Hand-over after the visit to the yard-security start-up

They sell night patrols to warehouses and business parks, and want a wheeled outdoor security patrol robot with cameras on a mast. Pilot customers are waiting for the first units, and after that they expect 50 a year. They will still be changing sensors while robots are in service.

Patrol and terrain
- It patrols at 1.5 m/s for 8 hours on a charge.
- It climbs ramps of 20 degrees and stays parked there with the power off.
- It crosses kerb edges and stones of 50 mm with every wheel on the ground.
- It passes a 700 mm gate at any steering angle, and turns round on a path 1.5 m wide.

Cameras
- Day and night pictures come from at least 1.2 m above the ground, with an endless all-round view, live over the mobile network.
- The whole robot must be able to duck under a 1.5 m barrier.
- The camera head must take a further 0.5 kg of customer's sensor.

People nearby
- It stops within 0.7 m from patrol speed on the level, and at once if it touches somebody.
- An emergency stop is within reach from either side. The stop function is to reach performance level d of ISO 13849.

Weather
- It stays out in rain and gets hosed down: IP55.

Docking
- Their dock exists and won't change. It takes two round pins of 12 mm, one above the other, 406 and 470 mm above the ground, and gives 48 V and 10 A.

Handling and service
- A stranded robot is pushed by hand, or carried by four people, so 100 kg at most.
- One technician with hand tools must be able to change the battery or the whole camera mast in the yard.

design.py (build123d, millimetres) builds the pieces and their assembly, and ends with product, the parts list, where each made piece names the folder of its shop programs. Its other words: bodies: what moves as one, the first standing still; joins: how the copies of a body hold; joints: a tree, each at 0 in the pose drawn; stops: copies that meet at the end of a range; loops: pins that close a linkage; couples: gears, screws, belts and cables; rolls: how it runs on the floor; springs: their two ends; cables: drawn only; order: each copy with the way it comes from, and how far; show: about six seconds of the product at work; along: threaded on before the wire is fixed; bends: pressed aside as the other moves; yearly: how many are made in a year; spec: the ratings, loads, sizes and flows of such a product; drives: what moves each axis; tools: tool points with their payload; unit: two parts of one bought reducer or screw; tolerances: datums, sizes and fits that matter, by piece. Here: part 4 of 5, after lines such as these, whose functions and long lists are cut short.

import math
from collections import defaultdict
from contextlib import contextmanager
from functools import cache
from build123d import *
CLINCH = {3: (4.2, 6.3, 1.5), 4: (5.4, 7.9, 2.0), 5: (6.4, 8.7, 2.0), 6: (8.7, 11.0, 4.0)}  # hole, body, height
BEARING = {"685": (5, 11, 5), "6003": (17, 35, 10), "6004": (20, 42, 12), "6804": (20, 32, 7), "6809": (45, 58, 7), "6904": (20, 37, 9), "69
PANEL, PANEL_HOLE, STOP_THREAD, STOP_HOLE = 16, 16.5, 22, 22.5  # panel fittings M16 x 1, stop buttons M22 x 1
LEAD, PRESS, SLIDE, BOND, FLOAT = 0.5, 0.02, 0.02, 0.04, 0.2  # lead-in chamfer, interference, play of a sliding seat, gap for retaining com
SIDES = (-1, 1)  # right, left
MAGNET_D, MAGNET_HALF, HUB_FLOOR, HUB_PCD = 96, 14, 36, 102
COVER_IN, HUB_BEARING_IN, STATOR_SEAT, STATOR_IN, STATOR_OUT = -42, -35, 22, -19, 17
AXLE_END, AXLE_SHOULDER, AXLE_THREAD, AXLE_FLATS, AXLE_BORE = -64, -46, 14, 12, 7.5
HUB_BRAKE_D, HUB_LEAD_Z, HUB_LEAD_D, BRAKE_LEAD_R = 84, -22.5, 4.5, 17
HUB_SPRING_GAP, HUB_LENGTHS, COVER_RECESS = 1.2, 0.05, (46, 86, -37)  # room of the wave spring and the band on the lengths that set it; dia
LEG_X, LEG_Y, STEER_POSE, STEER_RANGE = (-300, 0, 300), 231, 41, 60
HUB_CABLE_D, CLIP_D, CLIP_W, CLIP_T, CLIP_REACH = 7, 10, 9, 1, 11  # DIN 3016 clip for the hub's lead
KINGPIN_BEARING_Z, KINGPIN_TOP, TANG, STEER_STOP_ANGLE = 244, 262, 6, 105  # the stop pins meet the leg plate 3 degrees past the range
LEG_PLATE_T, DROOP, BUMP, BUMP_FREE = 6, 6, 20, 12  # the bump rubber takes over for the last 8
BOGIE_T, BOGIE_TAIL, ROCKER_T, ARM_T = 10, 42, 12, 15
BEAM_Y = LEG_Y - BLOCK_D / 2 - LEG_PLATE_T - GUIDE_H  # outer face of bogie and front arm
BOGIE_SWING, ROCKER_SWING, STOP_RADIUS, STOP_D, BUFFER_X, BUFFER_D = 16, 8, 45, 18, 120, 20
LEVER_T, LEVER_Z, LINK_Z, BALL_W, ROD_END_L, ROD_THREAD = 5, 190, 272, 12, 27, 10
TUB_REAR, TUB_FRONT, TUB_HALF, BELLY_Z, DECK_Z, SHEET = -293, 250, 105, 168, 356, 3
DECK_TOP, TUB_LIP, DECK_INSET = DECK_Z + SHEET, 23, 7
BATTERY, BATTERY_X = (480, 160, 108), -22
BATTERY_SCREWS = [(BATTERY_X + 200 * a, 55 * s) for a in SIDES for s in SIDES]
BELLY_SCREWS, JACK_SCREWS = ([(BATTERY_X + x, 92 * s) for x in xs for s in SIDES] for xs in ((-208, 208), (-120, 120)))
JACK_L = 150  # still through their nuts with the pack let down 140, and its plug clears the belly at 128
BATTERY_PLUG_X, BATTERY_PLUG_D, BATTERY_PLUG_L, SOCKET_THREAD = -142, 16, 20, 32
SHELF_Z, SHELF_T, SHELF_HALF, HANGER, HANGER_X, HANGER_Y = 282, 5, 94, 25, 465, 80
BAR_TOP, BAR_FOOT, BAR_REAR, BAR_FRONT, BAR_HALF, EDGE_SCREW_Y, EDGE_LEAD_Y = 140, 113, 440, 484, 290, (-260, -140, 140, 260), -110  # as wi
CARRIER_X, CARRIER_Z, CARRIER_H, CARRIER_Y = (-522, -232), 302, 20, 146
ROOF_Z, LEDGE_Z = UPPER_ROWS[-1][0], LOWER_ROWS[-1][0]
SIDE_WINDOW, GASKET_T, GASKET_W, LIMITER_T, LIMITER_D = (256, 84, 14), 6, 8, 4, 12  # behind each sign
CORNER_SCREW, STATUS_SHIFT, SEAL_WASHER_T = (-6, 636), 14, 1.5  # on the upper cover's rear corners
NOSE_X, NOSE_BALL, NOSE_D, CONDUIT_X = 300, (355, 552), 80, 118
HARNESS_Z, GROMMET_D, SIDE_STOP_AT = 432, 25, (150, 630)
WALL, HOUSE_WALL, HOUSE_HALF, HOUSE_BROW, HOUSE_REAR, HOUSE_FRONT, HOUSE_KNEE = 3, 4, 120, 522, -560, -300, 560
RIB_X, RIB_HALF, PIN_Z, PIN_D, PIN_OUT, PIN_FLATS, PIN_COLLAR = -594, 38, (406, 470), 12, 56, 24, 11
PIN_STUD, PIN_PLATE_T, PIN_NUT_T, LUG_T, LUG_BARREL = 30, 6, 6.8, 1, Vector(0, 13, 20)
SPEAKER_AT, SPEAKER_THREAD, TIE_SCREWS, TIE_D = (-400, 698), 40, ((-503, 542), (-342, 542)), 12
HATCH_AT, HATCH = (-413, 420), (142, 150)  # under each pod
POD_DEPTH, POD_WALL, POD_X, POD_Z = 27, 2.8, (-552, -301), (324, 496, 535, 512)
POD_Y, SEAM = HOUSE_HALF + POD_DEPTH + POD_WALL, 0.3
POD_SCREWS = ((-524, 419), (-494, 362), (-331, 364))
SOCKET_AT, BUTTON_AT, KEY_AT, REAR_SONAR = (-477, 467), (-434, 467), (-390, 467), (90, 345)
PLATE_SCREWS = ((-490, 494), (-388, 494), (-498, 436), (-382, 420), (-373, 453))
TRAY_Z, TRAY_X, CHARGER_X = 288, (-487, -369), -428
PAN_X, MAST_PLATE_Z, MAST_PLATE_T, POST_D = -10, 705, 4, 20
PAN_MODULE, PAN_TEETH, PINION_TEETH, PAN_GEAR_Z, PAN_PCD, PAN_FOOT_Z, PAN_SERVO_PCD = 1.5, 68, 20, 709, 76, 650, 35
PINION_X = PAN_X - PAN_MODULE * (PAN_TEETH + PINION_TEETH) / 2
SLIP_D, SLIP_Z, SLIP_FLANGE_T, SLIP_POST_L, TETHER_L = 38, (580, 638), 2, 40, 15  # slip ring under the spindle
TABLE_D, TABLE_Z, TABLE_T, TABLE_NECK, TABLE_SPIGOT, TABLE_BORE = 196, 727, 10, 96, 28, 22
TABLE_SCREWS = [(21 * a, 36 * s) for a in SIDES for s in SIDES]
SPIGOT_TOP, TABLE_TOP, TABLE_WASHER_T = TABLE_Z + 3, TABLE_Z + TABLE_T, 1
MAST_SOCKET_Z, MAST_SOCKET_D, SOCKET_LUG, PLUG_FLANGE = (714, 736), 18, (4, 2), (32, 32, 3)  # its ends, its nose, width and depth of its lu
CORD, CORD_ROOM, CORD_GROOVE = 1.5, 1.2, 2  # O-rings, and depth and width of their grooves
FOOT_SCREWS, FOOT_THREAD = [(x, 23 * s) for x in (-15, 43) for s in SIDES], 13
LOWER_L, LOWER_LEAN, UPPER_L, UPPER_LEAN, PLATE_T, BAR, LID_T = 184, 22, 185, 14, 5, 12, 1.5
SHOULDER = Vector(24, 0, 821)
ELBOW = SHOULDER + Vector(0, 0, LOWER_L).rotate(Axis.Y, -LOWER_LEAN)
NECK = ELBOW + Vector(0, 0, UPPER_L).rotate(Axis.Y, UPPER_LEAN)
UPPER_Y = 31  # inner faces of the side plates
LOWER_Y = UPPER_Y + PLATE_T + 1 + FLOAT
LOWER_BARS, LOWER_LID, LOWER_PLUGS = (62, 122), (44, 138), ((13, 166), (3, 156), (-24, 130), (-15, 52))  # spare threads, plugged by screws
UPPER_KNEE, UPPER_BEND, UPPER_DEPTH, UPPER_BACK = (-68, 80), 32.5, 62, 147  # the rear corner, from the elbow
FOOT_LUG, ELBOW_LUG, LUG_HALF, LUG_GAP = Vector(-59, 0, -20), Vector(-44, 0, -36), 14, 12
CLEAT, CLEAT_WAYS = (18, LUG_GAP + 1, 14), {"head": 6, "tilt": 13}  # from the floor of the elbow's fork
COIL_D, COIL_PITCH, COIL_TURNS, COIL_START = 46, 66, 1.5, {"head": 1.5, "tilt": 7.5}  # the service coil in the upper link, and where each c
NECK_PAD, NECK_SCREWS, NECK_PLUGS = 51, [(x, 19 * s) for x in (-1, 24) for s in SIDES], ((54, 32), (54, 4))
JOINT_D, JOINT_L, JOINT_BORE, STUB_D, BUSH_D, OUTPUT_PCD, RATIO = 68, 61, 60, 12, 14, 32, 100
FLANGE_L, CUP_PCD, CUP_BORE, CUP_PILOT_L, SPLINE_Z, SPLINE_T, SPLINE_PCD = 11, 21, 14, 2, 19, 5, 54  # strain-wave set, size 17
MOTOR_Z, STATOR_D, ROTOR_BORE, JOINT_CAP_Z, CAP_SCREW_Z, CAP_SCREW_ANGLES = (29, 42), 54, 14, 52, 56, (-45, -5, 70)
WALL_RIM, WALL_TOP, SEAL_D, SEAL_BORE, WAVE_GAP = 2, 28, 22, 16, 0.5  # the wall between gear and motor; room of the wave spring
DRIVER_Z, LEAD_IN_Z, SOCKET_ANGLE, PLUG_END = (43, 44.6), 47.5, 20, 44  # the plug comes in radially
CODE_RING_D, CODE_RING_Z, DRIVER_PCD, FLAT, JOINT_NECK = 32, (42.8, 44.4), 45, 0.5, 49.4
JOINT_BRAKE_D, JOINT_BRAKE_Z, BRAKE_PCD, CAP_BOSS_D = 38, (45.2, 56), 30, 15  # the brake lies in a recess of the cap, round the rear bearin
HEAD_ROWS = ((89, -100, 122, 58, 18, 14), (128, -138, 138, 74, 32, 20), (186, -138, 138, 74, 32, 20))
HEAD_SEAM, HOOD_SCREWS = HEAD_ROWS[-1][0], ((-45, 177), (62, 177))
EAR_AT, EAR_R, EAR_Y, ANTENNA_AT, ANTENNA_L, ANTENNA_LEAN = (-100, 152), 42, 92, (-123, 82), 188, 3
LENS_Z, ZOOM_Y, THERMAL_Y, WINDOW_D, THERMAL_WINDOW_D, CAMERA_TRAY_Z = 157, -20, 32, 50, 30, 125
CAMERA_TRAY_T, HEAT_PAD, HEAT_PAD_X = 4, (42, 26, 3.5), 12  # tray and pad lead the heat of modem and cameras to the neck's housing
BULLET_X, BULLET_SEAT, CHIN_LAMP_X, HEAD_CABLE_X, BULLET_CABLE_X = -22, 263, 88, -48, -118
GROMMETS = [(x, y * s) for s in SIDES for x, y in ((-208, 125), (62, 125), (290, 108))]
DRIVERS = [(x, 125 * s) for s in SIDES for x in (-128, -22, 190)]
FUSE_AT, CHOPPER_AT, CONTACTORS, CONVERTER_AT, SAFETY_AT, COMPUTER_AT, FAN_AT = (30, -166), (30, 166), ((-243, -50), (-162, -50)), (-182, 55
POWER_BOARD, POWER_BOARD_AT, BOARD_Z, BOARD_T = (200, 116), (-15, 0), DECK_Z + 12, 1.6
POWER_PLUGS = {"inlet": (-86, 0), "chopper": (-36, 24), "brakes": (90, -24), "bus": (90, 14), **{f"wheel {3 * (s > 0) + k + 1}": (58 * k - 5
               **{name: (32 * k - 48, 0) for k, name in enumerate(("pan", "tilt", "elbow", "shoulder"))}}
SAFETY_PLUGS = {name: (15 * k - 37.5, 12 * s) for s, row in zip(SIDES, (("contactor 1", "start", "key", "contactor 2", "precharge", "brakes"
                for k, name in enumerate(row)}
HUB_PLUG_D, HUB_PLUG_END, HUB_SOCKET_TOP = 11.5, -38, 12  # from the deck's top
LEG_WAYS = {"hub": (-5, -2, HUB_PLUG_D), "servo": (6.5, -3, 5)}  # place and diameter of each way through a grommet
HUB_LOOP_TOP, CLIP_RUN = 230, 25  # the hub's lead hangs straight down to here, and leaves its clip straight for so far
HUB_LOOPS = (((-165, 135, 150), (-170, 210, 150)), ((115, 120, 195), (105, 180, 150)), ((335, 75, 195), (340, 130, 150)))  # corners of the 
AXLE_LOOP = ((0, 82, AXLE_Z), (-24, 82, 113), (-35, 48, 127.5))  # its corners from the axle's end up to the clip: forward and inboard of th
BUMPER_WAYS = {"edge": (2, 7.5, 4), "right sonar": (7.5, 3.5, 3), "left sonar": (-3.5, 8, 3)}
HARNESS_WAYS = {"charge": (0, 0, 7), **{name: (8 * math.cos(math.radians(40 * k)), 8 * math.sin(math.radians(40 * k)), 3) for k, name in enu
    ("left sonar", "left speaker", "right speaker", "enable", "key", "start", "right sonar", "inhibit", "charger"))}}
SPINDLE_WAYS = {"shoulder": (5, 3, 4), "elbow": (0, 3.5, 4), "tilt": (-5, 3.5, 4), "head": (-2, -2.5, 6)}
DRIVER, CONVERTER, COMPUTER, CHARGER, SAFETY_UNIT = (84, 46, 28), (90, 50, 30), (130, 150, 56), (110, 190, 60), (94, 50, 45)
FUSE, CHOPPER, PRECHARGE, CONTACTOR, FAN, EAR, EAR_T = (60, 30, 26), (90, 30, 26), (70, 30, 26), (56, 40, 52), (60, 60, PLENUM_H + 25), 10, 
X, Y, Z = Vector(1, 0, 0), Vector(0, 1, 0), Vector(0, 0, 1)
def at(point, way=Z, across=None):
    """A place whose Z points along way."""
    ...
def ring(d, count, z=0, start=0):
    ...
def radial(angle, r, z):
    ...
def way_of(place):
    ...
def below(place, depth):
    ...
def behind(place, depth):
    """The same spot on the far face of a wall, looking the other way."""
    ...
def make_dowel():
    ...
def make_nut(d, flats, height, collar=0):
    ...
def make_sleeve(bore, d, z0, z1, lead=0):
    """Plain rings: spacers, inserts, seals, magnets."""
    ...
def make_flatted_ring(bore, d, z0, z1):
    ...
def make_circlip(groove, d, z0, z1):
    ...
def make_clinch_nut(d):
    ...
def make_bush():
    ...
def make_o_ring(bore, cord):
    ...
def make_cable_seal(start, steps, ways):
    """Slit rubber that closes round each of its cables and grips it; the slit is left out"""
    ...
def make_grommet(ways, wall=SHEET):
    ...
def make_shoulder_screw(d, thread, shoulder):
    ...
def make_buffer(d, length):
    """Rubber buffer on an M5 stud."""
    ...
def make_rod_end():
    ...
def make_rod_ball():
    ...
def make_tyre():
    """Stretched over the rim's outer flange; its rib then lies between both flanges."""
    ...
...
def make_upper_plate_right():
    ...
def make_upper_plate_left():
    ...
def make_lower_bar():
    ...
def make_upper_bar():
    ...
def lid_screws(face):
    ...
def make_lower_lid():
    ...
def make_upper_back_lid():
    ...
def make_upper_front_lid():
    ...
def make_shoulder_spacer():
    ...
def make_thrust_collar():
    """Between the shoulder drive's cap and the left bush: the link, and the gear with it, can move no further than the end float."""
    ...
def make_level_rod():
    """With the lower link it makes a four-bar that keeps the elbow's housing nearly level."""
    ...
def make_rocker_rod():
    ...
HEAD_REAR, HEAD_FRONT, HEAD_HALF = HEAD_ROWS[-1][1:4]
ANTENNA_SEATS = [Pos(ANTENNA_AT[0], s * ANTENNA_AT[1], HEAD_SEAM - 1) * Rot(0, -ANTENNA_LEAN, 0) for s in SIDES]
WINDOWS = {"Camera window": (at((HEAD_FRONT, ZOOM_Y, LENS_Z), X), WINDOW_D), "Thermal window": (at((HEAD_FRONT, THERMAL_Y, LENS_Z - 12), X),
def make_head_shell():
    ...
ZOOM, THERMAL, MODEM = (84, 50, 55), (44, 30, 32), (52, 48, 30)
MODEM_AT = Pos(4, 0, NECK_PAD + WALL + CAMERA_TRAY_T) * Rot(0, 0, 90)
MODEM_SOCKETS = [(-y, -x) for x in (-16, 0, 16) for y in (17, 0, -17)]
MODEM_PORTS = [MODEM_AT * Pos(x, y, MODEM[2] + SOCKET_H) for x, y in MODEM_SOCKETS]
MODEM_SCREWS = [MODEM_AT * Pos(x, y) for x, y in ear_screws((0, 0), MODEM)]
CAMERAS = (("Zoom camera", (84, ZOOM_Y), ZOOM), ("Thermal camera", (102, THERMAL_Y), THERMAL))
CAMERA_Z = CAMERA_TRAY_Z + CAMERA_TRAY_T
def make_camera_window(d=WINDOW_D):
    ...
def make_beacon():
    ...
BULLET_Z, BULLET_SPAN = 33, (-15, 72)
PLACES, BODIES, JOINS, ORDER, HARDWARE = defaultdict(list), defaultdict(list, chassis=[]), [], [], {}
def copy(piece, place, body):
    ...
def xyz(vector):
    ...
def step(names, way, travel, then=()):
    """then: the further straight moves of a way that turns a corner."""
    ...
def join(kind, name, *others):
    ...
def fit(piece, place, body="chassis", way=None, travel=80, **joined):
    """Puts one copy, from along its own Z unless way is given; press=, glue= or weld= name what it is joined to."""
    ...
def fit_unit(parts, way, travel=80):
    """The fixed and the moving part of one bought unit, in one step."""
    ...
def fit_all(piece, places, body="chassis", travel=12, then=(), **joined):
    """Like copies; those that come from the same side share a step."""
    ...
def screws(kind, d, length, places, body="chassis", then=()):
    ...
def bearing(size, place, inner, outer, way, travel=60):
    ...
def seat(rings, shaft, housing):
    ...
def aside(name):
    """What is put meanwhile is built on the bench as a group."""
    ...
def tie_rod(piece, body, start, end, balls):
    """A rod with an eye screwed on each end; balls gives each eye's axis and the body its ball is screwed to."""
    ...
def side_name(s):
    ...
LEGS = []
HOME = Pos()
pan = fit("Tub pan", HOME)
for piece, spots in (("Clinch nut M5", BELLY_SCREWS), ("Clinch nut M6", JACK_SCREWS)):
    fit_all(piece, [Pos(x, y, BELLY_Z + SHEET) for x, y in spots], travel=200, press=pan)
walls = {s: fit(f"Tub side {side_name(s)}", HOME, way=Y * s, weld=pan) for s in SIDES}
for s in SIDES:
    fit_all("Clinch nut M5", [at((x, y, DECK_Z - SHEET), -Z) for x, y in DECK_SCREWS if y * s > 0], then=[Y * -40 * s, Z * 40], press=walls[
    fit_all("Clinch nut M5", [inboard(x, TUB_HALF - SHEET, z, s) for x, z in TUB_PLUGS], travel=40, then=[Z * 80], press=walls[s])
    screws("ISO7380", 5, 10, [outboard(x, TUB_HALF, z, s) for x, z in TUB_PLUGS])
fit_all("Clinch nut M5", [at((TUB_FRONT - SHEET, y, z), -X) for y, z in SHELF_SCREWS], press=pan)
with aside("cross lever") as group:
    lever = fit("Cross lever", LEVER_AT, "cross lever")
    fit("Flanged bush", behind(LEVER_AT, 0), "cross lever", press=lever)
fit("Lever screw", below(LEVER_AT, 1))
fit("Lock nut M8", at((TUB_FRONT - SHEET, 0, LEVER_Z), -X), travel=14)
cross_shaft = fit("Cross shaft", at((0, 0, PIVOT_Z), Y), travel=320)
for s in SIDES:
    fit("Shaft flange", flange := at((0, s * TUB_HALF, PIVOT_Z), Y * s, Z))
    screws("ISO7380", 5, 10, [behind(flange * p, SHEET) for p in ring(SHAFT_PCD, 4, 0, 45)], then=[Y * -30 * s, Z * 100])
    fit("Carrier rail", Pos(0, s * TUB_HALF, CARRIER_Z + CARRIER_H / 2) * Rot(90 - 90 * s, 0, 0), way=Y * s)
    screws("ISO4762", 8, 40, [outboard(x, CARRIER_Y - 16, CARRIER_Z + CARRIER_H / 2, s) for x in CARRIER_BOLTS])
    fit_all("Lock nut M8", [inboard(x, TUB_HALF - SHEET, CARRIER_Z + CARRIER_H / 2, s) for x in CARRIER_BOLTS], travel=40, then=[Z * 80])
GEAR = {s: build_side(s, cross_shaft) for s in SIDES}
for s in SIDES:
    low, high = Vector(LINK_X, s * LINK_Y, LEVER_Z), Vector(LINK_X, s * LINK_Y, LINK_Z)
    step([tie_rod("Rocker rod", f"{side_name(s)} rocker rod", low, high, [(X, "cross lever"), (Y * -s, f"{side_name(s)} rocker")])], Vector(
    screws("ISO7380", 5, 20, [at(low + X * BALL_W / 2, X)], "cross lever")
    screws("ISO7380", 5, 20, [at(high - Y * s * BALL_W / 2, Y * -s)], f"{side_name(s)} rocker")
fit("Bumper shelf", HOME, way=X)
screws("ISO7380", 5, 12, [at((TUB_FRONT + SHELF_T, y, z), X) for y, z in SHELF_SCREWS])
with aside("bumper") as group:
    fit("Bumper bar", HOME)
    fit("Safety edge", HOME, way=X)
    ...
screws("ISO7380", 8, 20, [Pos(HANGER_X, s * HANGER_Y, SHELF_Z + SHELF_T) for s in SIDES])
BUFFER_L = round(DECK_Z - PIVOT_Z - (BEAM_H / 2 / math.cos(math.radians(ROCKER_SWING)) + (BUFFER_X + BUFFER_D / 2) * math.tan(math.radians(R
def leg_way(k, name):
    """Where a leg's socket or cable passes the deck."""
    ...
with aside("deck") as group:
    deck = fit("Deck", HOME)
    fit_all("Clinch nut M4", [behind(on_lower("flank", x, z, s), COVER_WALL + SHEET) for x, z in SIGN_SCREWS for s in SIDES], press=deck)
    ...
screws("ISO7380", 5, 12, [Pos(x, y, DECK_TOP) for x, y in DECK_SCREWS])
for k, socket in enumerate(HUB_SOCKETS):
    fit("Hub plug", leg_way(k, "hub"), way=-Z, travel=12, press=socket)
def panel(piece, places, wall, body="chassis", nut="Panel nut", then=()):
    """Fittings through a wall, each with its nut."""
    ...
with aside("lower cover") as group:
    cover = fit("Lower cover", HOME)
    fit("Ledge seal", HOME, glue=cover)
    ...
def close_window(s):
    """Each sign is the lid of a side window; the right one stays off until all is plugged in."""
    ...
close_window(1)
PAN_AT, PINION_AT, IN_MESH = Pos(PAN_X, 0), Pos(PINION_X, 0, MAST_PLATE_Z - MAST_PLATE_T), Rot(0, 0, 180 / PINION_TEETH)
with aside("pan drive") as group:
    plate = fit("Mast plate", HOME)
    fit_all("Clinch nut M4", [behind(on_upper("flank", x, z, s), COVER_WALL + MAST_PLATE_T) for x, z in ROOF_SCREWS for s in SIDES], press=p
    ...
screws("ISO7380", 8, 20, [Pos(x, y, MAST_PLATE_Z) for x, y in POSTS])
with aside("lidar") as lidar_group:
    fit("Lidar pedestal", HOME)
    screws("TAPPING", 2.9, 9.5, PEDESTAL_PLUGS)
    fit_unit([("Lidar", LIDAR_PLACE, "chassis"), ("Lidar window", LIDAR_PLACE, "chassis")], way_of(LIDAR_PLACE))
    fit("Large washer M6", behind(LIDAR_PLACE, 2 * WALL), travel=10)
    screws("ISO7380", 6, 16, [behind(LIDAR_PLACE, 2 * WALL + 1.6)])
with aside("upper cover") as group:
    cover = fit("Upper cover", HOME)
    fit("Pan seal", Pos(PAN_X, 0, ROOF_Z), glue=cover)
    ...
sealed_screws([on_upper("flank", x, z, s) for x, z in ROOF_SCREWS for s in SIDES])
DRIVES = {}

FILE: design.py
def build_drive(tag, piece, place, fixed, output):
    """One joint drive in its housing: output bearing, strain-wave gear, sealed wall, rotor, and the cap with stator, brake and driver."""
    frame, rotor = place * joint_frame(CLOCK[tag]), f"{tag} rotor"
    face, board = Pos(place.position) * joint_frame({"shoulder": LOWER_LEAN + 45}.get(tag, 0)), frame * Rot(0, 0, DRIVER_TURN[tag])
    housing = fit(piece, place, fixed)
    main = bearing("6809", face * Pos(0, 0, 2), output, fixed, -Y)
    seat(main, flange := fit("Output flange", face, output, -Y), housing)
    cup = fit("Flexspline", face, output)
    screws("ISO4762", 4, 12, [face * p for p in ring(CUP_PCD, 6, FLANGE_L + 2.5)], output)
    fit("Circular spline", frame, fixed)
    with aside(f"{tag} gear wall") as sealed_wall:
        wall = fit("Gear wall", frame, fixed)
        fit("Gear seal", frame, fixed, travel=10, press=wall)
    with aside(rotor) as group:  # each bearing is pressed on by its inner ring, with the shaft's other end on the anvil
        shaft = fit("Motor shaft", frame, rotor)
        join("press", bearing("685", frame * Pos(0, 0, JOINT_CAP_Z), rotor, fixed, Y, 20)[0], shaft)
        step([sealed_wall], -Y, 40)
        wave = fit("Wave generator", frame, rotor, -Y, glue=shaft)
        front = bearing("685", face * Pos(0, 0, FLANGE_L - BEARING["685"][2]), rotor, output, -Y, 20)
        join("press", front[0], shaft)
        magnets = fit("Joint magnet ring", frame, rotor, glue=shaft)
        fit("Joint code ring", frame, rotor, glue=shaft)
    step([group], Y, 80)
    join("glue", front[1], flange)  # it slides in with retaining compound, which then holds the wave generator's thrust
    screws("ISO7380", 3, 16, [frame * p for p in ring(SPLINE_PCD, 6, SPLINE_Z + SPLINE_T + WALL_RIM)], fixed)
    with aside(f"{tag} cap") as group:
        cap = fit("Joint cap", frame, fixed)  # cap and gear wall go in with liquid gasket, which is left out
        fit("Wave spring", frame * Pos(0, 0, JOINT_CAP_Z + BEARING["685"][2]), fixed, -Y)
        fit_unit([("Joint brake", frame, fixed), ("Joint brake disc", frame, rotor)], -Y)
        screws("ISO10642", 3, 8, [frame * p for p in ring(BRAKE_PCD, 2, CAP_FACE, 90)], fixed)
        fit("Joint driver", board, fixed, -Y)
        screws("ISO10642", 3, 12, [frame * p for p in ring(DRIVER_PCD, 2, CAP_FACE, 90)], fixed)
        stator = fit("Joint stator", frame, fixed, -Y, glue=cap)
    step([group], Y, 50)  # slides over the rear bearing, with the brake lifted so that its disc finds the square
    screws("ISO10642", 3, 8, [frame * radial(a, JOINT_D / 2, CAP_SCREW_Z) for a in CAP_SCREW_ANGLES], fixed)
    DRIVES[tag] = dict(motor=[stator, magnets], gear=[wave, cup], board=board, plug=place * lead_frame(tag) * radial(0, PLUG_END, LEAD_IN_Z), body=fixed, housing=housing)


def plug_in(tag, *then):
    """The mast's cables are potted in the Mast plug, so each Drive plug goes in once its cable is laid."""
    drive = DRIVES[tag]
    fit_all("Drive plug", [below(drive["plug"], PLUG_END)], drive["body"], 14 if then else 25, then, press=drive["housing"])


def link_frame(link, origin, turn, inner, faces, joints):
    """Left plate with its bushes and bars, as a group."""
    word, place = link.split()[0].title(), side_view(origin, inner + PLATE_T, turn)
    with aside(f"{link} frame") as group:
        plate = fit(f"{word} plate left", place, link)
        fit_all("Flanged bush", [at(p + Y * inner, -Y) for p in joints], link, press=plate)
        fit_all(f"{word} bar", [side_view(origin, 0, turn) * face * BAR_CENTRE for face in faces], link)
        screws(*(("ISO7380", 5, 12) if word == "Lower" else ("ISO10642", 5, 12)), [behind(place * face * BAR_CENTRE, 0) for face in faces], link)
    return group


LOWER_AT, UPPER_AT, HEAD_AT = side_view(SHOULDER, 0, LOWER_LEAN), side_view(ELBOW, 0), Pos(NECK)
ELBOW_AT, TABLE_AT = Pos(ELBOW) * Rot(0, -LUG_ANGLE, 0), Pos(PAN_X, 0, TABLE_Z)
with aside("mast foot") as group:
    build_drive("shoulder", "Mast foot", Pos(SHOULDER), "turntable", "lower link")
    plug_in("shoulder")
    fit("Mast plug", PAN_AT, "turntable", -Z)
    fit("Mast plug O ring", PAN_AT * Pos(0, 0, PLUG_SEAL_Z), "turntable", -Z)
    fit_all("Foot O ring", [at((x, y, TABLE_TOP + CORD_ROOM / 2), -Z) for x, y in FOOT_SCREWS], "turntable")
    fit("Turntable", TABLE_AT, "turntable", -Z)
    screws("ISO10642", 6, 20, [at((x, y, TABLE_Z), -Z) for x, y in FOOT_SCREWS], "turntable")
step([group], Z, 40)
fit_all("Sealing washer M5", [TABLE_AT * Pos(x, y, TABLE_T) for x, y in TABLE_SCREWS], "turntable")
screws("ISO4762", 5, 20, [TABLE_AT * Pos(x, y, TABLE_T + TABLE_WASHER_T) for x, y in TABLE_SCREWS], "turntable")
with aside("elbow drive") as elbow_group:
    build_drive("elbow", "Elbow housing", ELBOW_AT, "elbow carrier", "upper link")
with aside("tilt drive") as tilt_group:
    build_drive("tilt", "Neck housing", HEAD_AT, "head", "upper link")
    screws("ISO7380", 4, 5, [HEAD_AT * at((x, -JOINT_HALF, z), -Y) for x, z in NECK_PLUGS], "head")

with aside("upper link") as upper_group:
    step([link_frame("upper link", ELBOW, 0, UPPER_Y, UPPER_FACES, (ELBOW, NECK))], None, 0)
    step([elbow_group], -Y, 90)
    step([tilt_group], -Y, 90)
    fit("Upper plate right", place := side_view(ELBOW, -UPPER_Y), "upper link")
    screws("ISO10642", 5, 12, [place * face * BAR_CENTRE * Pos(0, 0, PLATE_T) for face in UPPER_FACES] + [place * p * q for p in (HOME, NECK_AT) for q in ring(OUTPUT_PCD, 4, PLATE_T, 45)], "upper link")
fit("Thrust collar", at(SHOULDER + Y * (CAP_FACE - UPPER_Y), Y), "turntable", travel=20)
step([link_frame("lower link", SHOULDER, LOWER_LEAN, LOWER_Y, LOWER_FACES, (SHOULDER, ELBOW))], Y, 100)
step([upper_group], -Y, 100)
fit("Shoulder spacer", side_view(SHOULDER, -UPPER_Y, LOWER_LEAN), "lower link")
with aside("lower right plate") as group:
    plate = fit("Lower plate right", place := side_view(SHOULDER, -LOWER_Y, LOWER_LEAN), "lower link")
    fit("Flanged bush", at(ELBOW - Y * LOWER_Y, Y), "lower link", press=plate)
    screws("ISO7380", 5, 5, [place * Pos(a, b, PLATE_T) for a, b in LOWER_PLUGS], "lower link")
step([group], -Y, 40)
screws("ISO7380", 5, 12, [place * face * BAR_CENTRE * Pos(0, 0, PLATE_T) for face in LOWER_FACES], "lower link")
screws("ISO7380", 5, 20, [place * p for p in ring(OUTPUT_PCD, 4, PLATE_T)], "lower link")
plug_in("elbow", Vector(45, 0, 45))
plug_in("tilt")
fit("Cable cleat", ELBOW_AT * Pos(-JOINT_D / 2 - 0.5, 0), "elbow carrier", ELBOW_LUG.normalized(), 40, glue=DRIVES["elbow"]["housing"])
ROD_Y = LUG_HALF + BALL_W / 2
for s in SIDES:
    ends = [SHOULDER + FOOT_LUG + Y * s * ROD_Y, ELBOW + ELBOW_LUG + Y * s * ROD_Y]
    step([tie_rod("Level rod", f"{side_name(s)} level rod", *ends, [(Y * s, "turntable"), (Y * s, "elbow carrier")])], Vector(-2, 0, -1).normalized(), 60)
    for point, body in zip(ends, ("turntable", "elbow carrier")):
        screws("ISO7380", 5, 20, [at(point + Y * s * BALL_W / 2, Y * s)], body)
for piece, place, faces, body in (("Lower lid", LOWER_AT, LOWER_FACES, "lower link"), ("Upper back lid", UPPER_AT, UPPER_FACES[:2], "upper link"), ("Upper front lid", UPPER_AT, UPPER_FACES[2:], "upper link")):
    spots = [place * p for face in faces for p in lid_screws(face)]
    fit(piece, place, body, way_of(spots[0]), 30)
    screws("ISO7380", 3, 8, spots, body)

# ---- Head
in_head = lambda places: [HEAD_AT * p for p in places]
ANTENNAS, BEACONS = in_head(ANTENNA_SEATS), in_head(flank([EAR_AT], EAR_Y))
with aside("head shell") as group:
    shell = fit("Head shell", HEAD_AT, "head")
    fit_all("Antenna insert", ANTENNAS, "head", press=shell)
    fit("Head grommet", HEAD_AT * Pos(HEAD_CABLE_X, 0, NECK_PAD + WALL), "head", press=shell)
    panel("Beacon", BEACONS, WALL, "head", then=[Z * 60])
    panel("Chin lamp", in_head([at((CHIN_LAMP_X, 0, HEAD_ROWS[0][0]), -Z)]), WALL, "head")
    for piece, (place, _) in WINDOWS.items():
        fit(piece, HEAD_AT * below(place, 1.5), "head", glue=shell)
    fit("Hood seal", HEAD_AT, "head", glue=shell)
step([group], Z, 40)
fit("Heat pad", HEAD_AT * Pos(HEAT_PAD_X, 0, NECK_PAD), "head", travel=160)
with aside("cameras") as group:
    fit("Camera tray", HEAD_AT, "head")
    for name, centre, size in CAMERAS:
        fit(name, HEAD_AT * Pos(*centre, CAMERA_Z), "head")
        screws("ISO7380", 4, 10, in_head(at((x, y, CAMERA_TRAY_Z), -Z) for x, y in unit_screws(centre, camera_foot(size))), "head")
step([group], Z, 160)
screws("ISO10642", 5, 16, in_head(Pos(x, y, NECK_PAD + WALL + CAMERA_TRAY_T) for x, y in NECK_SCREWS), "head")
fit("Modem", HEAD_AT * MODEM_AT, "head", travel=160)
screws("ISO7380", 4, 6, in_head(below(p, -EAR_T) for p in MODEM_SCREWS), "head")
with aside("hood") as group:
    hood = fit("Head hood", HEAD_AT, "head")
    fit("Hood lead seal", HEAD_AT * Pos(BULLET_CABLE_X, 0, BULLET_SEAT + 1), "head", travel=20, press=hood)
    fit("Bullet camera", HEAD_AT * Pos(BULLET_X, 0, BULLET_SEAT), "head")
    fit("Large washer M6", HEAD_AT * at((BULLET_X, 0, BULLET_SEAT - 12), -Z), "head", travel=10)
    screws("ISO7380", 6, 20, in_head([at((BULLET_X, 0, BULLET_SEAT - 13.6), -Z)]), "head")
step([group], Z, 40)
screws("TAPPING", 2.9, 9.5, in_head(flank(HOOD_SCREWS, HEAD_HALF)), "head")
fit_all("Antenna", ANTENNAS, "head")

# ---- White housing: all inside it goes in by the hatches
def by_hatch(name, *moves):
    """Draws a piece off its seat, and out through the right hatch."""
    step([name], moves[0].normalized(), moves[0].length, [*moves[1:], Y * -300])


def to_hatch(x, z):
    return Vector(HATCH_AT[0] - x, 0, HATCH_AT[1] - z)


def from_inside(piece, place, length):
    inside = behind(place, HOUSE_WALL)
    clear = below(inside, -length).position
    by_hatch(copy(piece, inside, "chassis"), way_of(inside) * length, to_hatch(clear.X, clear.Z))


with aside("charger") as charger_group:
    tray = fit("Rear tray", HOME)
    fit_all("Clinch nut M5", [behind(p, SHEET) for p in flank(RAIL_SCREWS, TRAY_HALF)], press=tray)
    fit("Charger", Pos(CHARGER_X, 0, TRAY_Z + SHEET))
    screws("ISO7380", 4, 10, [at((x, y, TRAY_Z), -Z) for x, y in unit_screws((CHARGER_X, 0), CHARGER)])
with aside("white housing") as group:
    housing = fit("Housing", HOME)
    fit("Housing grommet", at((HOUSE_FRONT, 0, HARNESS_Z), X, Y), press=housing)
    from_inside("Pin plate", at((RIB_X, 0, sum(PIN_Z) / 2), -X, Y), 60)
    for place in flank(RAIL_SCREWS, HOUSE_HALF):
        fit("Mount sleeve", place, travel=16, press=fit("Housing mount", place, travel=16, press=housing))
    fit_all("Charge pin", PINS, travel=35)
    for place in PINS:
        for piece, depth in (("Pin nut", 0), ("Ring lug", PIN_NUT_T), ("Lock nut M8", PIN_NUT_T + LUG_T)):
            from_inside(piece, below(place, PIN_PLATE_T + depth), 60)
    for piece, places, nut, length in (("Sonar", REAR_SONARS, "Panel nut", 30), ("Speaker", flank([SPEAKER_AT], HOUSE_HALF), "Speaker nut", 30), ("Pod standoff", flank(POD_SCREWS, HOUSE_HALF), "Lock nut M4", 12)):
        fit_all(piece, places, travel=25)
        for place in places:
            from_inside(nut, place, length)
    for x, z in TIE_SCREWS:
        by_hatch(copy("Housing tie", at((x, 0, z), Y), "chassis"), to_hatch(x, z))
    screws("ISO7380", 4, 12, flank(TIE_SCREWS, HOUSE_HALF))
    by_hatch(charger_group, Z * 90, to_hatch(CHARGER_X, HATCH_AT[1]))
step([group], -X, 300)
screws("ISO7380", 5, 40, flank(RAIL_SCREWS, CARRIER_Y))
with aside("right pod") as group:
    fit("Pod right", HOME)
    fit("Control plate", side_view(Vector(0, 0, 0), SHEET + POD_WALL - POD_Y), way=Y)
    screws("ISO7380", 3, 8, flank(PLATE_SCREWS, POD_Y, [-1]))
    for piece, spot in (("Charge socket", SOCKET_AT), ("Start button", BUTTON_AT), ("Key switch", KEY_AT)):
        panel(piece, flank([spot], POD_Y, [-1]), POD_WALL + SHEET)
step([group], -Y, 30)
fit("Pod left", HOME, way=Y, travel=30)
screws("ISO7380", 4, 10, flank(POD_SCREWS, POD_Y))
close_window(-1)

# ---- Battery, last: on its tray, in from behind on a skid; the four jack screws that hang in the tray wind it up into the tub, and let it down again
with aside("battery") as group:
    fit("Battery tray", HOME)
    fit("Battery", Pos(BATTERY_X, 0, BELLY_Z))
    screws("ISO7380", 6, 12, [at((x, y, BELLY_Z - SHEET), -Z) for x, y in BATTERY_SCREWS])
step([group], -Z, JACK_L, [X * -900])
screws("ISO4017", 6, JACK_L, [at((x, y, BELLY_Z - SHEET), -Z) for x, y in JACK_SCREWS])
screws("ISO7380", 5, 10, [at((x, y, BELLY_Z - SHEET), -Z) for x, y in BELLY_SCREWS])


CABLES, SLACK = [], ""


def cable(d, *way):
    """Runs through the corners given, bent to five diameters where there is room; a body's name holds for the corners after it, SLACK lets it hang."""
    corners, body = [], "chassis"
    for item in way:
        if isinstance(item, str):
            body = item
        else:
            corners.append((body, Vector(item)))
    points = [p for _, p in corners]
    ways = [(b - a).normalized() for a, b in zip(points, points[1:])]
    bends = [0] + [math.tan(math.radians(a.get_angle(b)) / 2) for a, b in zip(ways, ways[1:])] + [0]
    radii = [min(5 * d, (b - a).length / max(one + other, 0.001)) for a, b, one, other in zip(points, points[1:], bends, bends[1:])]
    through = [(*corners[0], ways[0])]
    for k, (body, p) in enumerate(corners[1:-1], 1):
        back = bends[k] * min(radii[k - 1], radii[k])
        through += [(body, p - ways[k - 1] * back, ways[k - 1]), (body, p + ways[k] * back, ways[k])]
    through.append((*corners[-1], ways[-1]))
    CABLES.append({"d": d, "finish": "black rubber", "through": [[body, xyz(p), xyz(way)] for (body, p, way), after in zip(through, through[1:] + [None]) if body and (not after or (after[1] - p).length > 0.5)]})


def lead(place, length):
    """From a socket straight out."""
    return [place.position, below(place, -length).position]


def rise(place, z):
    return [place.position, Vector(place.position.X, place.position.Y, z)]


def tail_of(place, length=14):
    return behind(place, length)


def sockets(unit, centre, top):
    return [Pos(centre[0] + x, centre[1] + y, top + SOCKET_H) for x, y in SOCKETS[unit]]


def bridge(d, a, b, z):
    """From one upright socket over to another."""
    cable(d, *rise(a, z), *rise(b, z)[::-1])


FIRST, SECOND, CONVERTED, PORTS, GUARDED, FUSED, CONTROL, PRECHARGED, CHOPPED = (sockets(unit, centre, DECK_TOP + size[2]) for unit, centre, size in DECK_UNITS if unit not in ("Wheel driver", "Fan"))
CHARGING = sockets("Charger", (CHARGER_X, 0), TRAY_Z + SHEET + CHARGER[2])
POWER, SAFETY = {name: Pos(POWER_BOARD_AT[0] + x, POWER_BOARD_AT[1] + y, BOARD_Z + BOARD_T) for name, (x, y) in POWER_PLUGS.items()}, dict(zip(SAFETY_PLUGS, GUARDED))

# ---- Supply
bridge(10, Pos(BATTERY_PLUG_X, 0, DECK_TOP + 14), FUSED[1], 445)
bridge(10, FUSED[0], FIRST[0], 460)
bridge(10, FIRST[2], SECOND[0], 450)
bridge(10, SECOND[2], POWER["inlet"], 455)
bridge(6, POWER["chopper"], CHOPPED[0], 425)
bridge(5, FUSED[3], CONVERTED[2], 480)
bridge(6, CONVERTED[1], CONTROL[0], 450)
cable(5, *rise(CONTROL[2], 448), (PORTS[6].position.X, 115, 448), *rise(PORTS[6], 448)[::-1])
bridge(5, CONTROL[1], SAFETY["supply"], 462)
bridge(4, SECOND[3], PRECHARGED[0], 442)
bridge(4, SECOND[4], PRECHARGED[1], 442)
bridge(4, PORTS[3], POWER["bus"], 450)
bridge(3, Pos(BATTERY_PLUG_X, 8, DECK_TOP + 14), PORTS[18], 456)


def harness(name):
    """Through the two grommets between the white housing and the body."""
    y, z, _ = HARNESS_WAYS[name]
    return [(HOUSE_FRONT - 34, y, HARNESS_Z + z), (HOUSE_FRONT + 18, y, HARNESS_Z + z)]


cable(7, *rise(CHARGING[3], HARNESS_Z), *harness("charge"), (SAFETY_AT[0] + 20, -6, 470), (PAN_X - 60, -30, 470), *rise(FUSED[2], 470)[::-1])
for pin, socket in zip(PINS, CHARGING[1:3]):
    barrel = behind(pin, HOUSE_WALL + PIN_PLATE_T + PIN_NUT_T) * Pos(LUG_BARREL)
    cable(5, *lead(barrel, 40), *rise(socket, barrel.position.Z)[::-1])
cable(6, *lead(tail_of(flank([SOCKET_AT], POD_Y, [-1])[0]), 50), *rise(CHARGING[0], SOCKET_AT[1] - 30)[::-1])
cable(3, *rise(CHARGING[5], 400), *harness("charger"), (SAFETY_AT[0], 2, 424), (PINION_X - 60, 28, 438), *rise(PORTS[19], 438)[::-1])

# ---- Stop circuit
for name, contactor in (("contactor 1", FIRST), ("contactor 2", SECOND)):
    bridge(4, SAFETY[name], contactor[1], 435)
bridge(5, SAFETY["brakes"], POWER["brakes"], 432)
cable(4, *rise(SAFETY["precharge"], 472), (-112, -100, 472), *rise(PRECHARGED[2], 472)[::-1])
cable(3, *rise(CHARGING[4], 390), *harness("inhibit"), *rise(SAFETY["inhibit"], HARNESS_Z - 8)[::-1])
bridge(3, SAFETY["status"], PORTS[4], 445)
for name, spot in (("start", BUTTON_AT), ("key", KEY_AT)):
    cable(3, *lead(tail_of(flank([spot], POD_Y, [-1])[0]), 60), *harness(name), *rise(SAFETY[name], HARNESS_Z + 6)[::-1])
cable(3, *lead(tail_of(flank([KEY_AT], POD_Y, [-1])[0]) * Pos(4, 0), 60), *harness("enable"), *rise(CONVERTED[0], 455)[::-1])
cable(4, *lead(tail_of(STOP_BUTTONS["roof stop"], 28), 60), *rise(SAFETY["roof stop"], 490)[::-1])
cable(4, *lead(tail_of(STOP_BUTTONS["side stop"], 28), 30), (-140, 110, 590), *rise(SAFETY["side stop"], 490)[::-1])


def from_bumper(name, y, z):
    """Back under the shelf, and up through the deck."""
    way, under = Vector(GROMMETS[2]) + Vector(BUMPER_WAYS[name][:2]), SHELF_Z - 3 - 4 * list(BUMPER_WAYS).index(name)
    return [(HANGER_X - HANGER, y, under), (TUB_FRONT + 150, y, under), (TUB_FRONT + 80, way.Y, under), way + Z * under, way + Z * z]


cable(4, (BAR_FRONT, EDGE_LEAD_Y, EDGE_Z), (BAR_REAR - 14, EDGE_LEAD_Y, EDGE_Z), (BAR_REAR - 14, EDGE_LEAD_Y + 8, BAR_TOP + 16), (HANGER_X - HANGER, -HANGER_Y - 6, BAR_TOP + 50),
      *from_bumper("edge", -HANGER_Y - 6, 490), *rise(SAFETY["edge"], 490)[::-1])

# ---- Wheels and steering
for leg in LEGS:
    tag, x, s, k = leg["tag"], leg["x"], leg["side"], 3 * (leg["side"] > 0) + LEG_X.index(leg["x"])
    hub_way, servo_way = (leg_way(k, name) for name in LEG_WAYS)
    near, middle, far = sorted(sockets("Wheel driver", DRIVERS[k], DECK_TOP + DRIVER[2]), key=lambda p: abs(p.position.X - GROMMETS[k][0]))
    outlet, on_axle = POWER[f"wheel {k + 1}"], lambda *point: (leg["axis"] * Pos(*point)).position
    cable(7, *rise(outlet, 418), *[(45, s * 98, 418)] * (x > 0), *[(outlet.position.X, s * 104, 418)] * (x < 0), *rise(far, 418)[::-1])
    bridge(7, near, below(hub_way, -HUB_SOCKET_TOP), 420)
    slack = [(a, s * b, z) for a, b, z in HUB_LOOPS[LEG_X.index(x)]]
    clipped = [(leg["clip"] * Pos(CLIP_REACH, -s * along, CLIP_D / 2)).position for along in (CLIP_RUN, CLIP_W / 2, -CLIP_W / 2)]
    cable(HUB_CABLE_D, *rise(below(hub_way, -HUB_PLUG_END), HUB_LOOP_TOP), slack[0], SLACK, slack[1], f"{tag} knuckle", *clipped,
          *[(leg["steered"] * Pos(-s * a, b, z)).position for a, b, z in AXLE_LOOP[::-1]], on_axle(0, 0, AXLE_END), on_axle(0, 0, HUB_LEAD_Z))  # potted in the axle
    for a, lift in ((-1, -0.6), (1, -0.6), (0, 1.1)):  # the three phases, 1 mm2 each
        cable(1.9, f"{tag} knuckle", *[on_axle(a * spread, -r, z) for spread, r, z in ((1, 0, HUB_LEAD_Z + lift), (1, 12, HUB_LEAD_Z + lift), (4, 20, HUB_LEAD_Z + lift), (4, 20, STATOR_IN))])
    for a, ends in ((-0.8, [(BRAKE_LEAD_R, HUB_LEAD_Z), (BRAKE_LEAD_R, STATOR_OUT)]), (0.8, [(23, HUB_LEAD_Z)])):  # brake and encoder
        cable(1.2, f"{tag} knuckle", *[on_axle(a, r, z) for r, z in [(0, HUB_LEAD_Z), *ends]])
    plug, low = Vector(x, s * LEG_Y) + SERVO_PLUG, 242 if x < 0 else 200  # the rear one passes the bogie's window
    cable(5, *rise(middle, 435), *rise(servo_way, 435)[:0:-1], rise(servo_way, low + 35)[1], f"{tag} leg", (x + 55, s * (BEAM_Y - 24), low), (x + 55, s * LEG_Y, low), (x + 55, s * LEG_Y, plug.Z), plug - X * 4)

# ---- Lamps, sensors and sound: each from its own port on the computer
FITTINGS = [(3, p, port, 470) for p, port in zip(SONARS, (7, 0, 13, 5))] + [(3, p, port, 480) for p, port in zip(TAIL_LAMPS + STATUS_LAMPS, (8, 12, 9, 11))]
for d, place, port, z in FITTINGS:
    way = lead(tail_of(place), 24)
    up = [Vector(way[1].X, way[1].Y, z)] if place.position.Z < z - 30 else []
    turn = Vector(way[1].X + 50 * (not up), PORTS[port].position.Y, z + 70 * (place.position.Z > LEDGE_Z))
    cable(d, *way, *up, *[turn] * (place.position.X < 0), *rise(PORTS[port], turn.Z)[::-1])
for place, port in zip(HEADLAMPS + FOG_LAMPS, (22, 26, 21, 27)):
    way = lead(tail_of(place), 30)
    cable(4, *way, *[Vector(way[1].X, way[1].Y, 440)] * (place.position.Z < 440), *rise(PORTS[port], max(440, way[1].Z))[::-1])
bridge(6, Pos(NOSE_X, 0, LEDGE_Z - 14), PORTS[24], 460)
bridge(2.5, Pos(FAN_AT[0] - FAN[0] / 2 + 5, -FAN[1] / 2 + 8, DECK_TOP + FAN[2]), PORTS[23], 435)
LIDAR_LEAD = lead(LIDAR_PLACE * at(LIDAR_PLUG, -X), 36)
cable(6, LIDAR_LEAD[0], (CONDUIT_X, 0, LIDAR_LEAD[1].Z), (CONDUIT_X, 0, ROOF_Z + CONDUIT_SILL), (CONDUIT_X, 0, 620), *rise(PORTS[10], 540)[::-1])
for place, port, s in zip(flank([SPEAKER_AT], HOUSE_HALF), (2, 25), SIDES):
    way = lead(tail_of(place, 22), 30)
    cable(3, *way, (way[1].X, way[1].Y, 480), *harness(f"{side_name(s)} speaker"), (POWER_BOARD_AT[0], PORTS[port].position.Y, 475), *rise(PORTS[port], 475)[::-1])
for front, rear, s, ports in zip(BUMPER_SONARS, REAR_SONARS, SIDES, ((14, 16), (15, 20))):
    name = f"{side_name(s)} sonar"
    cable(3, *lead(tail_of(front, HANGER), HANGER / 2), *from_bumper(name, s * HANGER_Y, 466 + 4 * s), *rise(PORTS[ports[0]], 466 + 4 * s)[::-1])
    cable(3, *lead(tail_of(rear), 24), (TRAY_X[0], rear.position.Y, 375), (TRAY_X[1] - 20, 60 * s, 400), *harness(name), (SAFETY_AT[0], 22 * s, 464), *rise(PORTS[ports[1]], 464)[::-1])

# ---- Mast: to the slip ring, up the pan spindle to the mast's socket, and from its plug out through the foot's fork, round the elbow and the neck
cable(5, *rise(POWER["pan"], 480), (PINION_X, 0, 550), PINION_AT.position - Z * PAN_SERVO_L)


for name, (x, y, d) in SPINDLE_WAYS.items():
    cable(d, *rise(POWER.get(name, PORTS[1]), 470), (PAN_X + 2 * x, 2 * y, 540), (PAN_X + 2 * x, 2 * y, SLIP_Z[0]))
    cable(d, "turntable", *[(PAN_X + x, y, z) for z in (PAN_FOOT_Z + 6, MAST_SOCKET_Z[0])])  # bundles of single leads; their 40 mm of slack is left out


def from_mast_plug(name):
    x, y, _ = SPINDLE_WAYS[name]
    return ["turntable", *[(PAN_X + x, y, z) for z in (PLUG_TOP, PLUG_TOP + 12)]]


def drive_lead(tag, length):
    return lead(DRIVES[tag]["plug"], length)[::-1]


def on_link(across, y, along):
    return (LOWER_AT * Pos(across, along, -y)).position


def service_coil(name):
    """Heat-set turns in the upper link: they pay out 140 mm as elbow and neck bend forward, and draw it in again."""
    r = COIL_D / 2 / math.cos(math.radians(30))
    return [(UPPER_AT * Pos(*on_back(COIL_START[name] + COIL_PITCH * a / 360, UPPER_DEPTH / 2 + r * math.sin(math.radians(a))), -r * math.cos(math.radians(a)))).position
            for a in range(30, round(360 * COIL_TURNS), 60)]


cable(4, *from_mast_plug("shoulder"), *drive_lead("shoulder", 16))
cable(4, *from_mast_plug("elbow"), SHOULDER + Vector(-40, 3.5, -42), SHOULDER + Vector(-40, 3.5, 14), "lower link",
      *[on_link(across, y, 56 + 14 * k) for k, (across, y) in enumerate(((-12, 24), (16, 24), (16, -8), (-12, -8), (-12, LEAD_IN_Y)))], "elbow carrier", *drive_lead("elbow", 10))  # one turn of slack
for name, end in (("tilt", [NECK + Vector(-56, -6, -26), "head", *drive_lead("tilt", 16)]),
                  ("head", [NECK + Vector(-52, -24, -14), "head", NECK + Vector(HEAD_CABLE_X, 0, 30), NECK + Vector(HEAD_CABLE_X, 0, 116), *lead(HEAD_AT * MODEM_PORTS[1], 22)[::-1]])):
    (x, y, d), cleat = SPINDLE_WAYS[name], -JOINT_D / 2 - 0.5 - CLEAT_WAYS[name]
    cable(d, *from_mast_plug(name), SHOULDER + Vector(x - 41, y, -42), SHOULDER + Vector(x - 41, y, 14), "lower link", *[on_link(-23, math.copysign(32, y), along) for along in (66, 96)], on_link(-23, y, 124),
          "elbow carrier", (ELBOW_AT * Pos(cleat, 0, -24)).position, (ELBOW_AT * Pos(cleat, 0, 36)).position, "upper link", ELBOW + Vector(cleat - 17, 23, 26 - cleat), *service_coil(name), *end)
for drive in DRIVES.values():  # each driver to its three phases, in a loop that lets the stator lie beside the cap for soldering, and to its brake
    for angle in (-19, -25, -31):
        cable(1.2, drive["body"], *[(drive["board"] * radial(angle - turn, r, z)).position for turn, r, z in ((0, 23.5, MOTOR_Z[1]), (0, 23.5, JOINT_CAP_Z - 2), (30, 22, JOINT_CAP_Z - 2), (30, 22, DRIVER_Z[1]))])
    for angle in (162, 168):
        cable(1.2, drive["body"], *[(drive["board"] * radial(angle, r, z)).position for r, z in ((23.5, DRIVER_Z[1]), (23.5, JOINT_CAP_Z - 3), (19, JOINT_CAP_Z - 3))])


# ---- Head: all from the modem
def in_the_head(d, port, *way):
    cable(d, "head", *in_head_points([*rise(MODEM_PORTS[port], Vector(way[0]).Z), *way]))


def in_head_points(points):
    return [NECK + Vector(p) for p in points]


for (_, (x, y), size), port in zip(CAMERAS, (6, 8)):
    in_the_head(3, port, (x - size[0] / 2 - 8, y, CAMERA_Z + 18), (x - size[0] / 2, y, CAMERA_Z + 18))
in_the_head(3, 7, (30, 36, 116), (50, 36, 116), (CHIN_LAMP_X, 0, 116), (CHIN_LAMP_X, 0, HEAD_ROWS[0][0] + 14))
for s, beacon, antenna in zip(SIDES, flank([EAR_AT], EAR_Y), ANTENNA_SEATS):
    in_the_head(2.5, 1 - s, *lead(tail_of(beacon, 10), 34)[::-1])
    in_the_head(2.5, 4 - s, (-100, 48 * s, 168), *lead(tail_of(antenna, 8), 17)[::-1])
in_the_head(3, 4, (-89, 0, 200), (BULLET_CABLE_X, 0, 225), (BULLET_CABLE_X, 0, BULLET_SEAT + 12), (BULLET_X + BULLET_SPAN[0] - 20, 0, BULLET_SEAT + BULLET_Z), (BULLET_X + BULLET_SPAN[0], 0, BULLET_SEAT + BULLET_Z))


def placed(piece, shape):
    return [place * shape for place in PLACES[piece]]


if __name__ == "__main__":
    assembly = Compound(children=[
        *placed("Tub pan", make_tub_pan()),  # Tub pan
        *placed("Clinch nut M5", make_clinch_nut(5)),  # Clinch nut M5
        *placed("Clinch nut M6", make_clinch_nut(6)),  # Clinch nut M6
        *placed("Tub side right", make_tub_side_right()),  # Tub side right
        *placed("Tub side left", make_tub_side_left()),  # Tub side left
        *placed("Cross lever", make_cross_lever()),  # Cross lever
        *placed("Flanged bush", make_bush()),  # Flanged bush
        *placed("Lever screw", make_shoulder_screw(8, 13, LEVER_T + 1.5)),  # Lever screw
        *placed("Lock nut M8", make_nut(8, 13, 6.8, 2.4)),  # Lock nut M8

        *placed("Shaft flange", make_shaft_flange()),  # Shaft flange
        *placed("Carrier rail", make_carrier_rail()),  # Carrier rail
        *placed("Cross shaft", make_cross_shaft()),  # Cross shaft
        *placed("Rocker", make_rocker()),  # Rocker
        *placed("Pivot hub", make_pivot_hub()),  # Pivot hub
        *placed("Pivot spacer", make_pivot_spacer()),  # Pivot spacer
        *placed("Bogie pin", make_bogie_pin()),  # Bogie pin
        *placed("Dowel", make_dowel()),  # Dowel
        *placed("Pivot cap", make_pivot_cap()),  # Pivot cap
        *placed("Front arm", make_front_arm()),  # Front arm
        *placed("Hub shell", make_hub_shell()),  # Hub shell
        *placed("Hub brake disc", make_hub_brake_disc()),  # Hub brake disc
        *placed("Hub magnet ring", make_sleeve(MAGNET_D - 10, MAGNET_D - 0.05, -MAGNET_HALF, MAGNET_HALF)),  # Hub magnet ring
        *placed("Tyre", make_tyre()),  # Tyre
        *placed("Hub cover", make_hub_cover()),  # Hub cover
        *placed("Hub code ring", make_sleeve(44 + BOND, 76, STATOR_IN - 8, STATOR_IN - 5)),  # Hub code ring
        *placed("Hub lip seal", make_sleeve(20, 30.2, COVER_IN, COVER_IN + 5)),  # Hub lip seal
        *placed("Hub O ring", make_o_ring(MAGNET_D - 2.4, 1.5)),  # Hub O ring
        *placed("Axle", make_axle()),  # Axle
        *placed("Axle key", make_axle_key()),  # Axle key
        *placed("Hub stator", make_hub_stator()),  # Hub stator
        *placed("Hub encoder", make_sleeve(46, 76, STATOR_IN - 4, STATOR_IN)),  # Hub encoder
        *placed("Hub brake", make_hub_brake()),  # Hub brake
        *placed("Hub wave spring", make_sleeve(17.2, 21.8, 0, HUB_SPRING_GAP)),  # Hub wave spring
        *placed("Steering housing", make_steering_housing()),  # Steering housing
        *placed("Kingpin", make_kingpin()),  # Kingpin
        *placed("Kingpin circlip", make_circlip(19, 25, KINGPIN_BEARING_Z + 7, KINGPIN_BEARING_Z + 8.2)),  # Kingpin circlip
        *placed("Steering servo", make_steering_servo()),  # Steering servo
        *placed("Steering servo output", make_steering_output()),  # Steering servo output
        *placed("Knuckle", make_knuckle()),  # Knuckle
        *placed("Lead clip", make_lead_clip()),  # Lead clip
        *placed("Axle nut with thread lock", make_nut(AXLE_THREAD, 21, 7)),  # Axle nut with thread lock
        *placed("Leg rail", make_leg_rail()),  # Leg rail
        *placed("Leg carriage", make_leg_carriage()),  # Leg carriage
        *placed("Damper body", make_damper_body()),  # Damper body
        *placed("Damper rod", make_damper_rod()),  # Damper rod
        *placed("Bump rubber", make_sleeve(DAMPER_ROD_D, 12, SPRING_BOSS_Z, GLAND_Z - BUMP_FREE, 1)),  # Bump rubber
        *placed("Damper spring", make_damper_spring()),  # Damper spring
        *placed("Leg plate right", make_leg_plate_right()),  # Leg plate right
        *placed("Leg plate left", make_leg_plate_left()),  # Leg plate left
        *placed("Bogie", make_bogie()),  # Bogie
        *placed("Bogie stop sleeve", make_sleeve(STUB_D, STOP_D, 0, ARM_T + 1)),  # Bogie stop sleeve
        *placed("Bogie stop screw with nylon patch", make_shoulder_screw(10, 16, ARM_T + 1)),  # Bogie stop screw with nylon patch
        *placed("Rocker rod", make_rocker_rod()),  # Rocker rod
        *placed("Rod end", make_rod_end()),  # Rod end
        *placed("Rod end ball", make_rod_ball()),  # Rod end ball
        *placed("Bumper shelf", make_bumper_shelf()),  # Bumper shelf
        *placed("Bumper bar", make_bumper_bar()),  # Bumper bar
        *placed("Safety edge", make_safety_edge()),  # Safety edge
        *placed("Bumper hanger", make_bumper_hanger()),  # Bumper hanger
        *placed("Bumper sonar", make_fitting([(23, 4)], tail=HANGER)),  # Bumper sonar
        *placed("Deck", make_deck()),  # Deck
        *placed("Clinch nut M4", make_clinch_nut(4)),  # Clinch nut M4
        *placed("Rocker buffer", make_buffer(BUFFER_D, BUFFER_L)),  # Rocker buffer
        *placed("Leg grommet", make_grommet(LEG_WAYS.values())),  # Leg grommet
        *placed("Bumper grommet", make_grommet([*LEG_WAYS.values(), *BUMPER_WAYS.values()])),  # Bumper grommet
        *placed("Hub socket", make_hub_socket()),  # Hub socket
        *placed("Hub plug", make_hub_plug()),  # Hub plug
        *placed("Battery socket", make_battery_socket()),  # Battery socket
        *placed("Battery socket nut", make_nut(SOCKET_THREAD, 38, 5)),  # Battery socket nut
        *placed("Deck seal", make_deck_seal()),  # Deck seal
        *placed("Board standoff", make_sleeve(3, CLINCH[3][0], 0, BOARD_Z - DECK_Z)),  # Board standoff
        *placed("Power board", make_power_board()),  # Power board
        *placed("Wheel driver", make_unit(DRIVER, SOCKETS["Wheel driver"])),  # Wheel driver
        *placed("Converter", make_unit(CONVERTER, SOCKETS["Converter"])),  # Converter
        *placed("Computer", make_unit(COMPUTER, SOCKETS["Computer"])),  # Computer
        *placed("Contactor", make_unit(CONTACTOR, SOCKETS["Contactor"])),  # Contactor
        *placed("Safety controller", make_unit(SAFETY_UNIT, SOCKETS["Safety controller"])),  # Safety controller
        *placed("Main fuse", make_unit(FUSE, SOCKETS["Main fuse"])),  # Main fuse
        *placed("Control fuse", make_unit(FUSE, SOCKETS["Control fuse"])),  # Control fuse
        *placed("Precharge unit", make_unit(PRECHARGE, SOCKETS["Precharge unit"])),  # Precharge unit
        *placed("Brake chopper", make_unit(CHOPPER, SOCKETS["Brake chopper"])),  # Brake chopper
        *placed("Fan", make_fan()),  # Fan
        *placed("Air filter", make_air_filter()),  # Air filter
        *placed("Mast post", make_post()),  # Mast post
        *placed("Lower cover", make_lower_cover()),  # Lower cover
        *placed("Ledge seal", make_ledge_seal()),  # Ledge seal
        *placed("Harness grommet", make_grommet(HARNESS_WAYS.values())),  # Harness grommet
        *placed("Sonar", make_fitting([(27, 4)])),  # Sonar
        *placed("Panel nut", make_nut(PANEL, 19, 3)),  # Panel nut
        *placed("Headlamp", make_lamp(42, 50)),  # Headlamp
        *placed("Fog lamp", make_lamp(48, 30)),  # Fog lamp
        *placed("Tail lamp", make_tail_lamp()),  # Tail lamp
        *placed("Nose camera", make_nose_camera()),  # Nose camera
        *placed("Sign plate", make_sign()),  # Sign plate
        *placed("Sign gasket", make_sign_gasket()),  # Sign gasket
        *placed("Sign stiffener", make_sign_stiffener()),  # Sign stiffener
        *placed("Sign spacer", make_sleeve(4.3, LIMITER_D, 0, LIMITER_T)),  # Sign spacer
        *placed("Well nut M4", make_well_nut()),  # Well nut M4
        *placed("Mast plate", make_mast_plate()),  # Mast plate
        *placed("Pan housing", make_pan_housing()),  # Pan housing
        *placed("Pan servo", make_pan_servo()),  # Pan servo
        *placed("Pan servo output", make_pan_output()),  # Pan servo output
        *placed("Pan pinion", make_pan_pinion()),  # Pan pinion
        *placed("Pan spindle", make_pan_spindle()),  # Pan spindle
        *placed("Pan circlip", make_circlip(33, 41, PAN_FOOT_Z - 1.5, PAN_FOOT_Z)),  # Pan circlip
        *placed("Slip ring standoff", make_standoff(SLIP_POST_L, 7)),  # Slip ring standoff
        *placed("Slip ring", make_slip_ring()),  # Slip ring
        *placed("Slip ring rotor", make_slip_ring_rotor()),  # Slip ring rotor
        *placed("Slip ring tether", make_slip_ring_tether()),  # Slip ring tether
        *placed("Mast socket", make_mast_socket()),  # Mast socket
        *placed("Mast plug", make_mast_plug()),  # Mast plug
        *placed("Mast plug O ring", make_o_ring(TABLE_SPIGOT - 2 * CORD_ROOM, CORD)),  # Mast plug O ring
        *placed("Foot O ring", make_o_ring(6, CORD)),  # Foot O ring
        *placed("Sealing washer M5", make_sleeve(5.2, 10, 0, TABLE_WASHER_T)),  # Sealing washer M5
        *placed("Cable cleat", make_cable_cleat()),  # Cable cleat
        *placed("Lidar pedestal", make_lidar_pedestal()),  # Lidar pedestal
        *placed("Lidar", make_lidar()),  # Lidar
        *placed("Lidar window", make_lidar_window()),  # Lidar window
        *placed("Large washer M6", make_sleeve(6.4, 18, 0, 1.6)),  # Large washer M6
        *placed("Upper cover", make_upper_cover()),  # Upper cover
        *placed("Pan seal", make_sleeve(140, 148, 0, 4)),  # Pan seal
        *placed("Vent filter", make_vent_filter()),  # Vent filter
        *placed("Status lamp", make_fitting([(20, 3), (14, 6)])),  # Status lamp
        *placed("Stop button", make_fitting([(30, 8), (36, 20)], STOP_THREAD, 28, 2)),  # Stop button
        *placed("Stop button nut", make_nut(STOP_THREAD, 27, 4)),  # Stop button nut
        *placed("Vent panel", make_vent_panel()),  # Vent panel
        *placed("Sealing washer M4", make_sleeve(4.2, 10, 0, SEAL_WASHER_T)),  # Sealing washer M4
        *placed("Lock nut M4", make_nut(4, 7, 3.2, 1.8)),  # Lock nut M4
        *placed("Lidar backing", make_lidar_backing()),  # Lidar backing
        *placed("Conduit elbow", make_conduit_elbow()),  # Conduit elbow
        *placed("Conduit seal", make_cable_seal(-12, [(CONDUIT_BORE + 1, 0)], [(0, 0, 6)])),  # Conduit seal
        *placed("Mast foot", make_mast_foot()),  # Mast foot
        *placed("Output flange", make_output_flange()),  # Output flange
        *placed("Flexspline", make_flexspline()),  # Flexspline
        *placed("Circular spline", make_circular_spline()),  # Circular spline
        *placed("Gear wall", make_gear_wall()),  # Gear wall
        *placed("Gear seal", make_sleeve(SEAL_BORE, SEAL_D + 0.2, WALL_TOP - 3, WALL_TOP)),  # Gear seal
        *placed("Motor shaft", make_motor_shaft()),  # Motor shaft
        *placed("Wave generator", make_flatted_ring(10, 42.2, SPLINE_Z, SPLINE_Z + SPLINE_T)),  # Wave generator
        *placed("Joint magnet ring", make_sleeve(ROTOR_BORE, 33, MOTOR_Z[0] + 1, MOTOR_Z[1] - 1)),  # Joint magnet ring
        *placed("Joint code ring", make_joint_code_ring()),  # Joint code ring
        *placed("Joint stator", make_joint_stator()),  # Joint stator
        *placed("Joint cap", make_joint_cap()),  # Joint cap
        *placed("Wave spring", make_sleeve(8.8, BEARING["685"][1] + SLIDE, 0, WAVE_GAP)),  # Wave spring
        *placed("Joint brake", make_joint_brake()),  # Joint brake
        *placed("Joint brake disc", make_joint_brake_disc()),  # Joint brake disc
        *placed("Joint driver", make_joint_driver()),  # Joint driver
        *placed("Drive plug", make_drive_plug()),  # Drive plug
        *placed("Turntable", make_turntable()),  # Turntable
        *placed("Elbow housing", make_elbow_housing()),  # Elbow housing
        *placed("Neck housing", make_neck_housing()),  # Neck housing
        *placed("Upper plate left", make_upper_plate_left()),  # Upper plate left
        *placed("Upper bar", make_upper_bar()),  # Upper bar
        *placed("Upper plate right", make_upper_plate_right()),  # Upper plate right
        *placed("Lower plate left", make_lower_plate_left()),  # Lower plate left
        *placed("Lower bar", make_lower_bar()),  # Lower bar
        *placed("Shoulder spacer", make_shoulder_spacer()),  # Shoulder spacer
        *placed("Thrust collar", make_thrust_collar()),  # Thrust collar
        *placed("Lower plate right", make_lower_plate_right()),  # Lower plate right
        *placed("Level rod", make_level_rod()),  # Level rod
        *placed("Lower lid", make_lower_lid()),  # Lower lid
        *placed("Upper back lid", make_upper_back_lid()),  # Upper back lid
        *placed("Upper front lid", make_upper_front_lid()),  # Upper front lid
        *placed("Head shell", make_head_shell()),  # Head shell
        *placed("Antenna insert", make_sleeve(6, 7, -8, 0)),  # Antenna insert
        *placed("Head grommet", make_grommet([(0, 0, 6)])),  # Head grommet
        *placed("Beacon", make_beacon()),  # Beacon
        *placed("Chin lamp", make_lamp(36, 34)),  # Chin lamp
        *placed("Modem", make_unit(MODEM, MODEM_SOCKETS)),  # Modem
        *placed("Camera window", make_camera_window()),  # Camera window
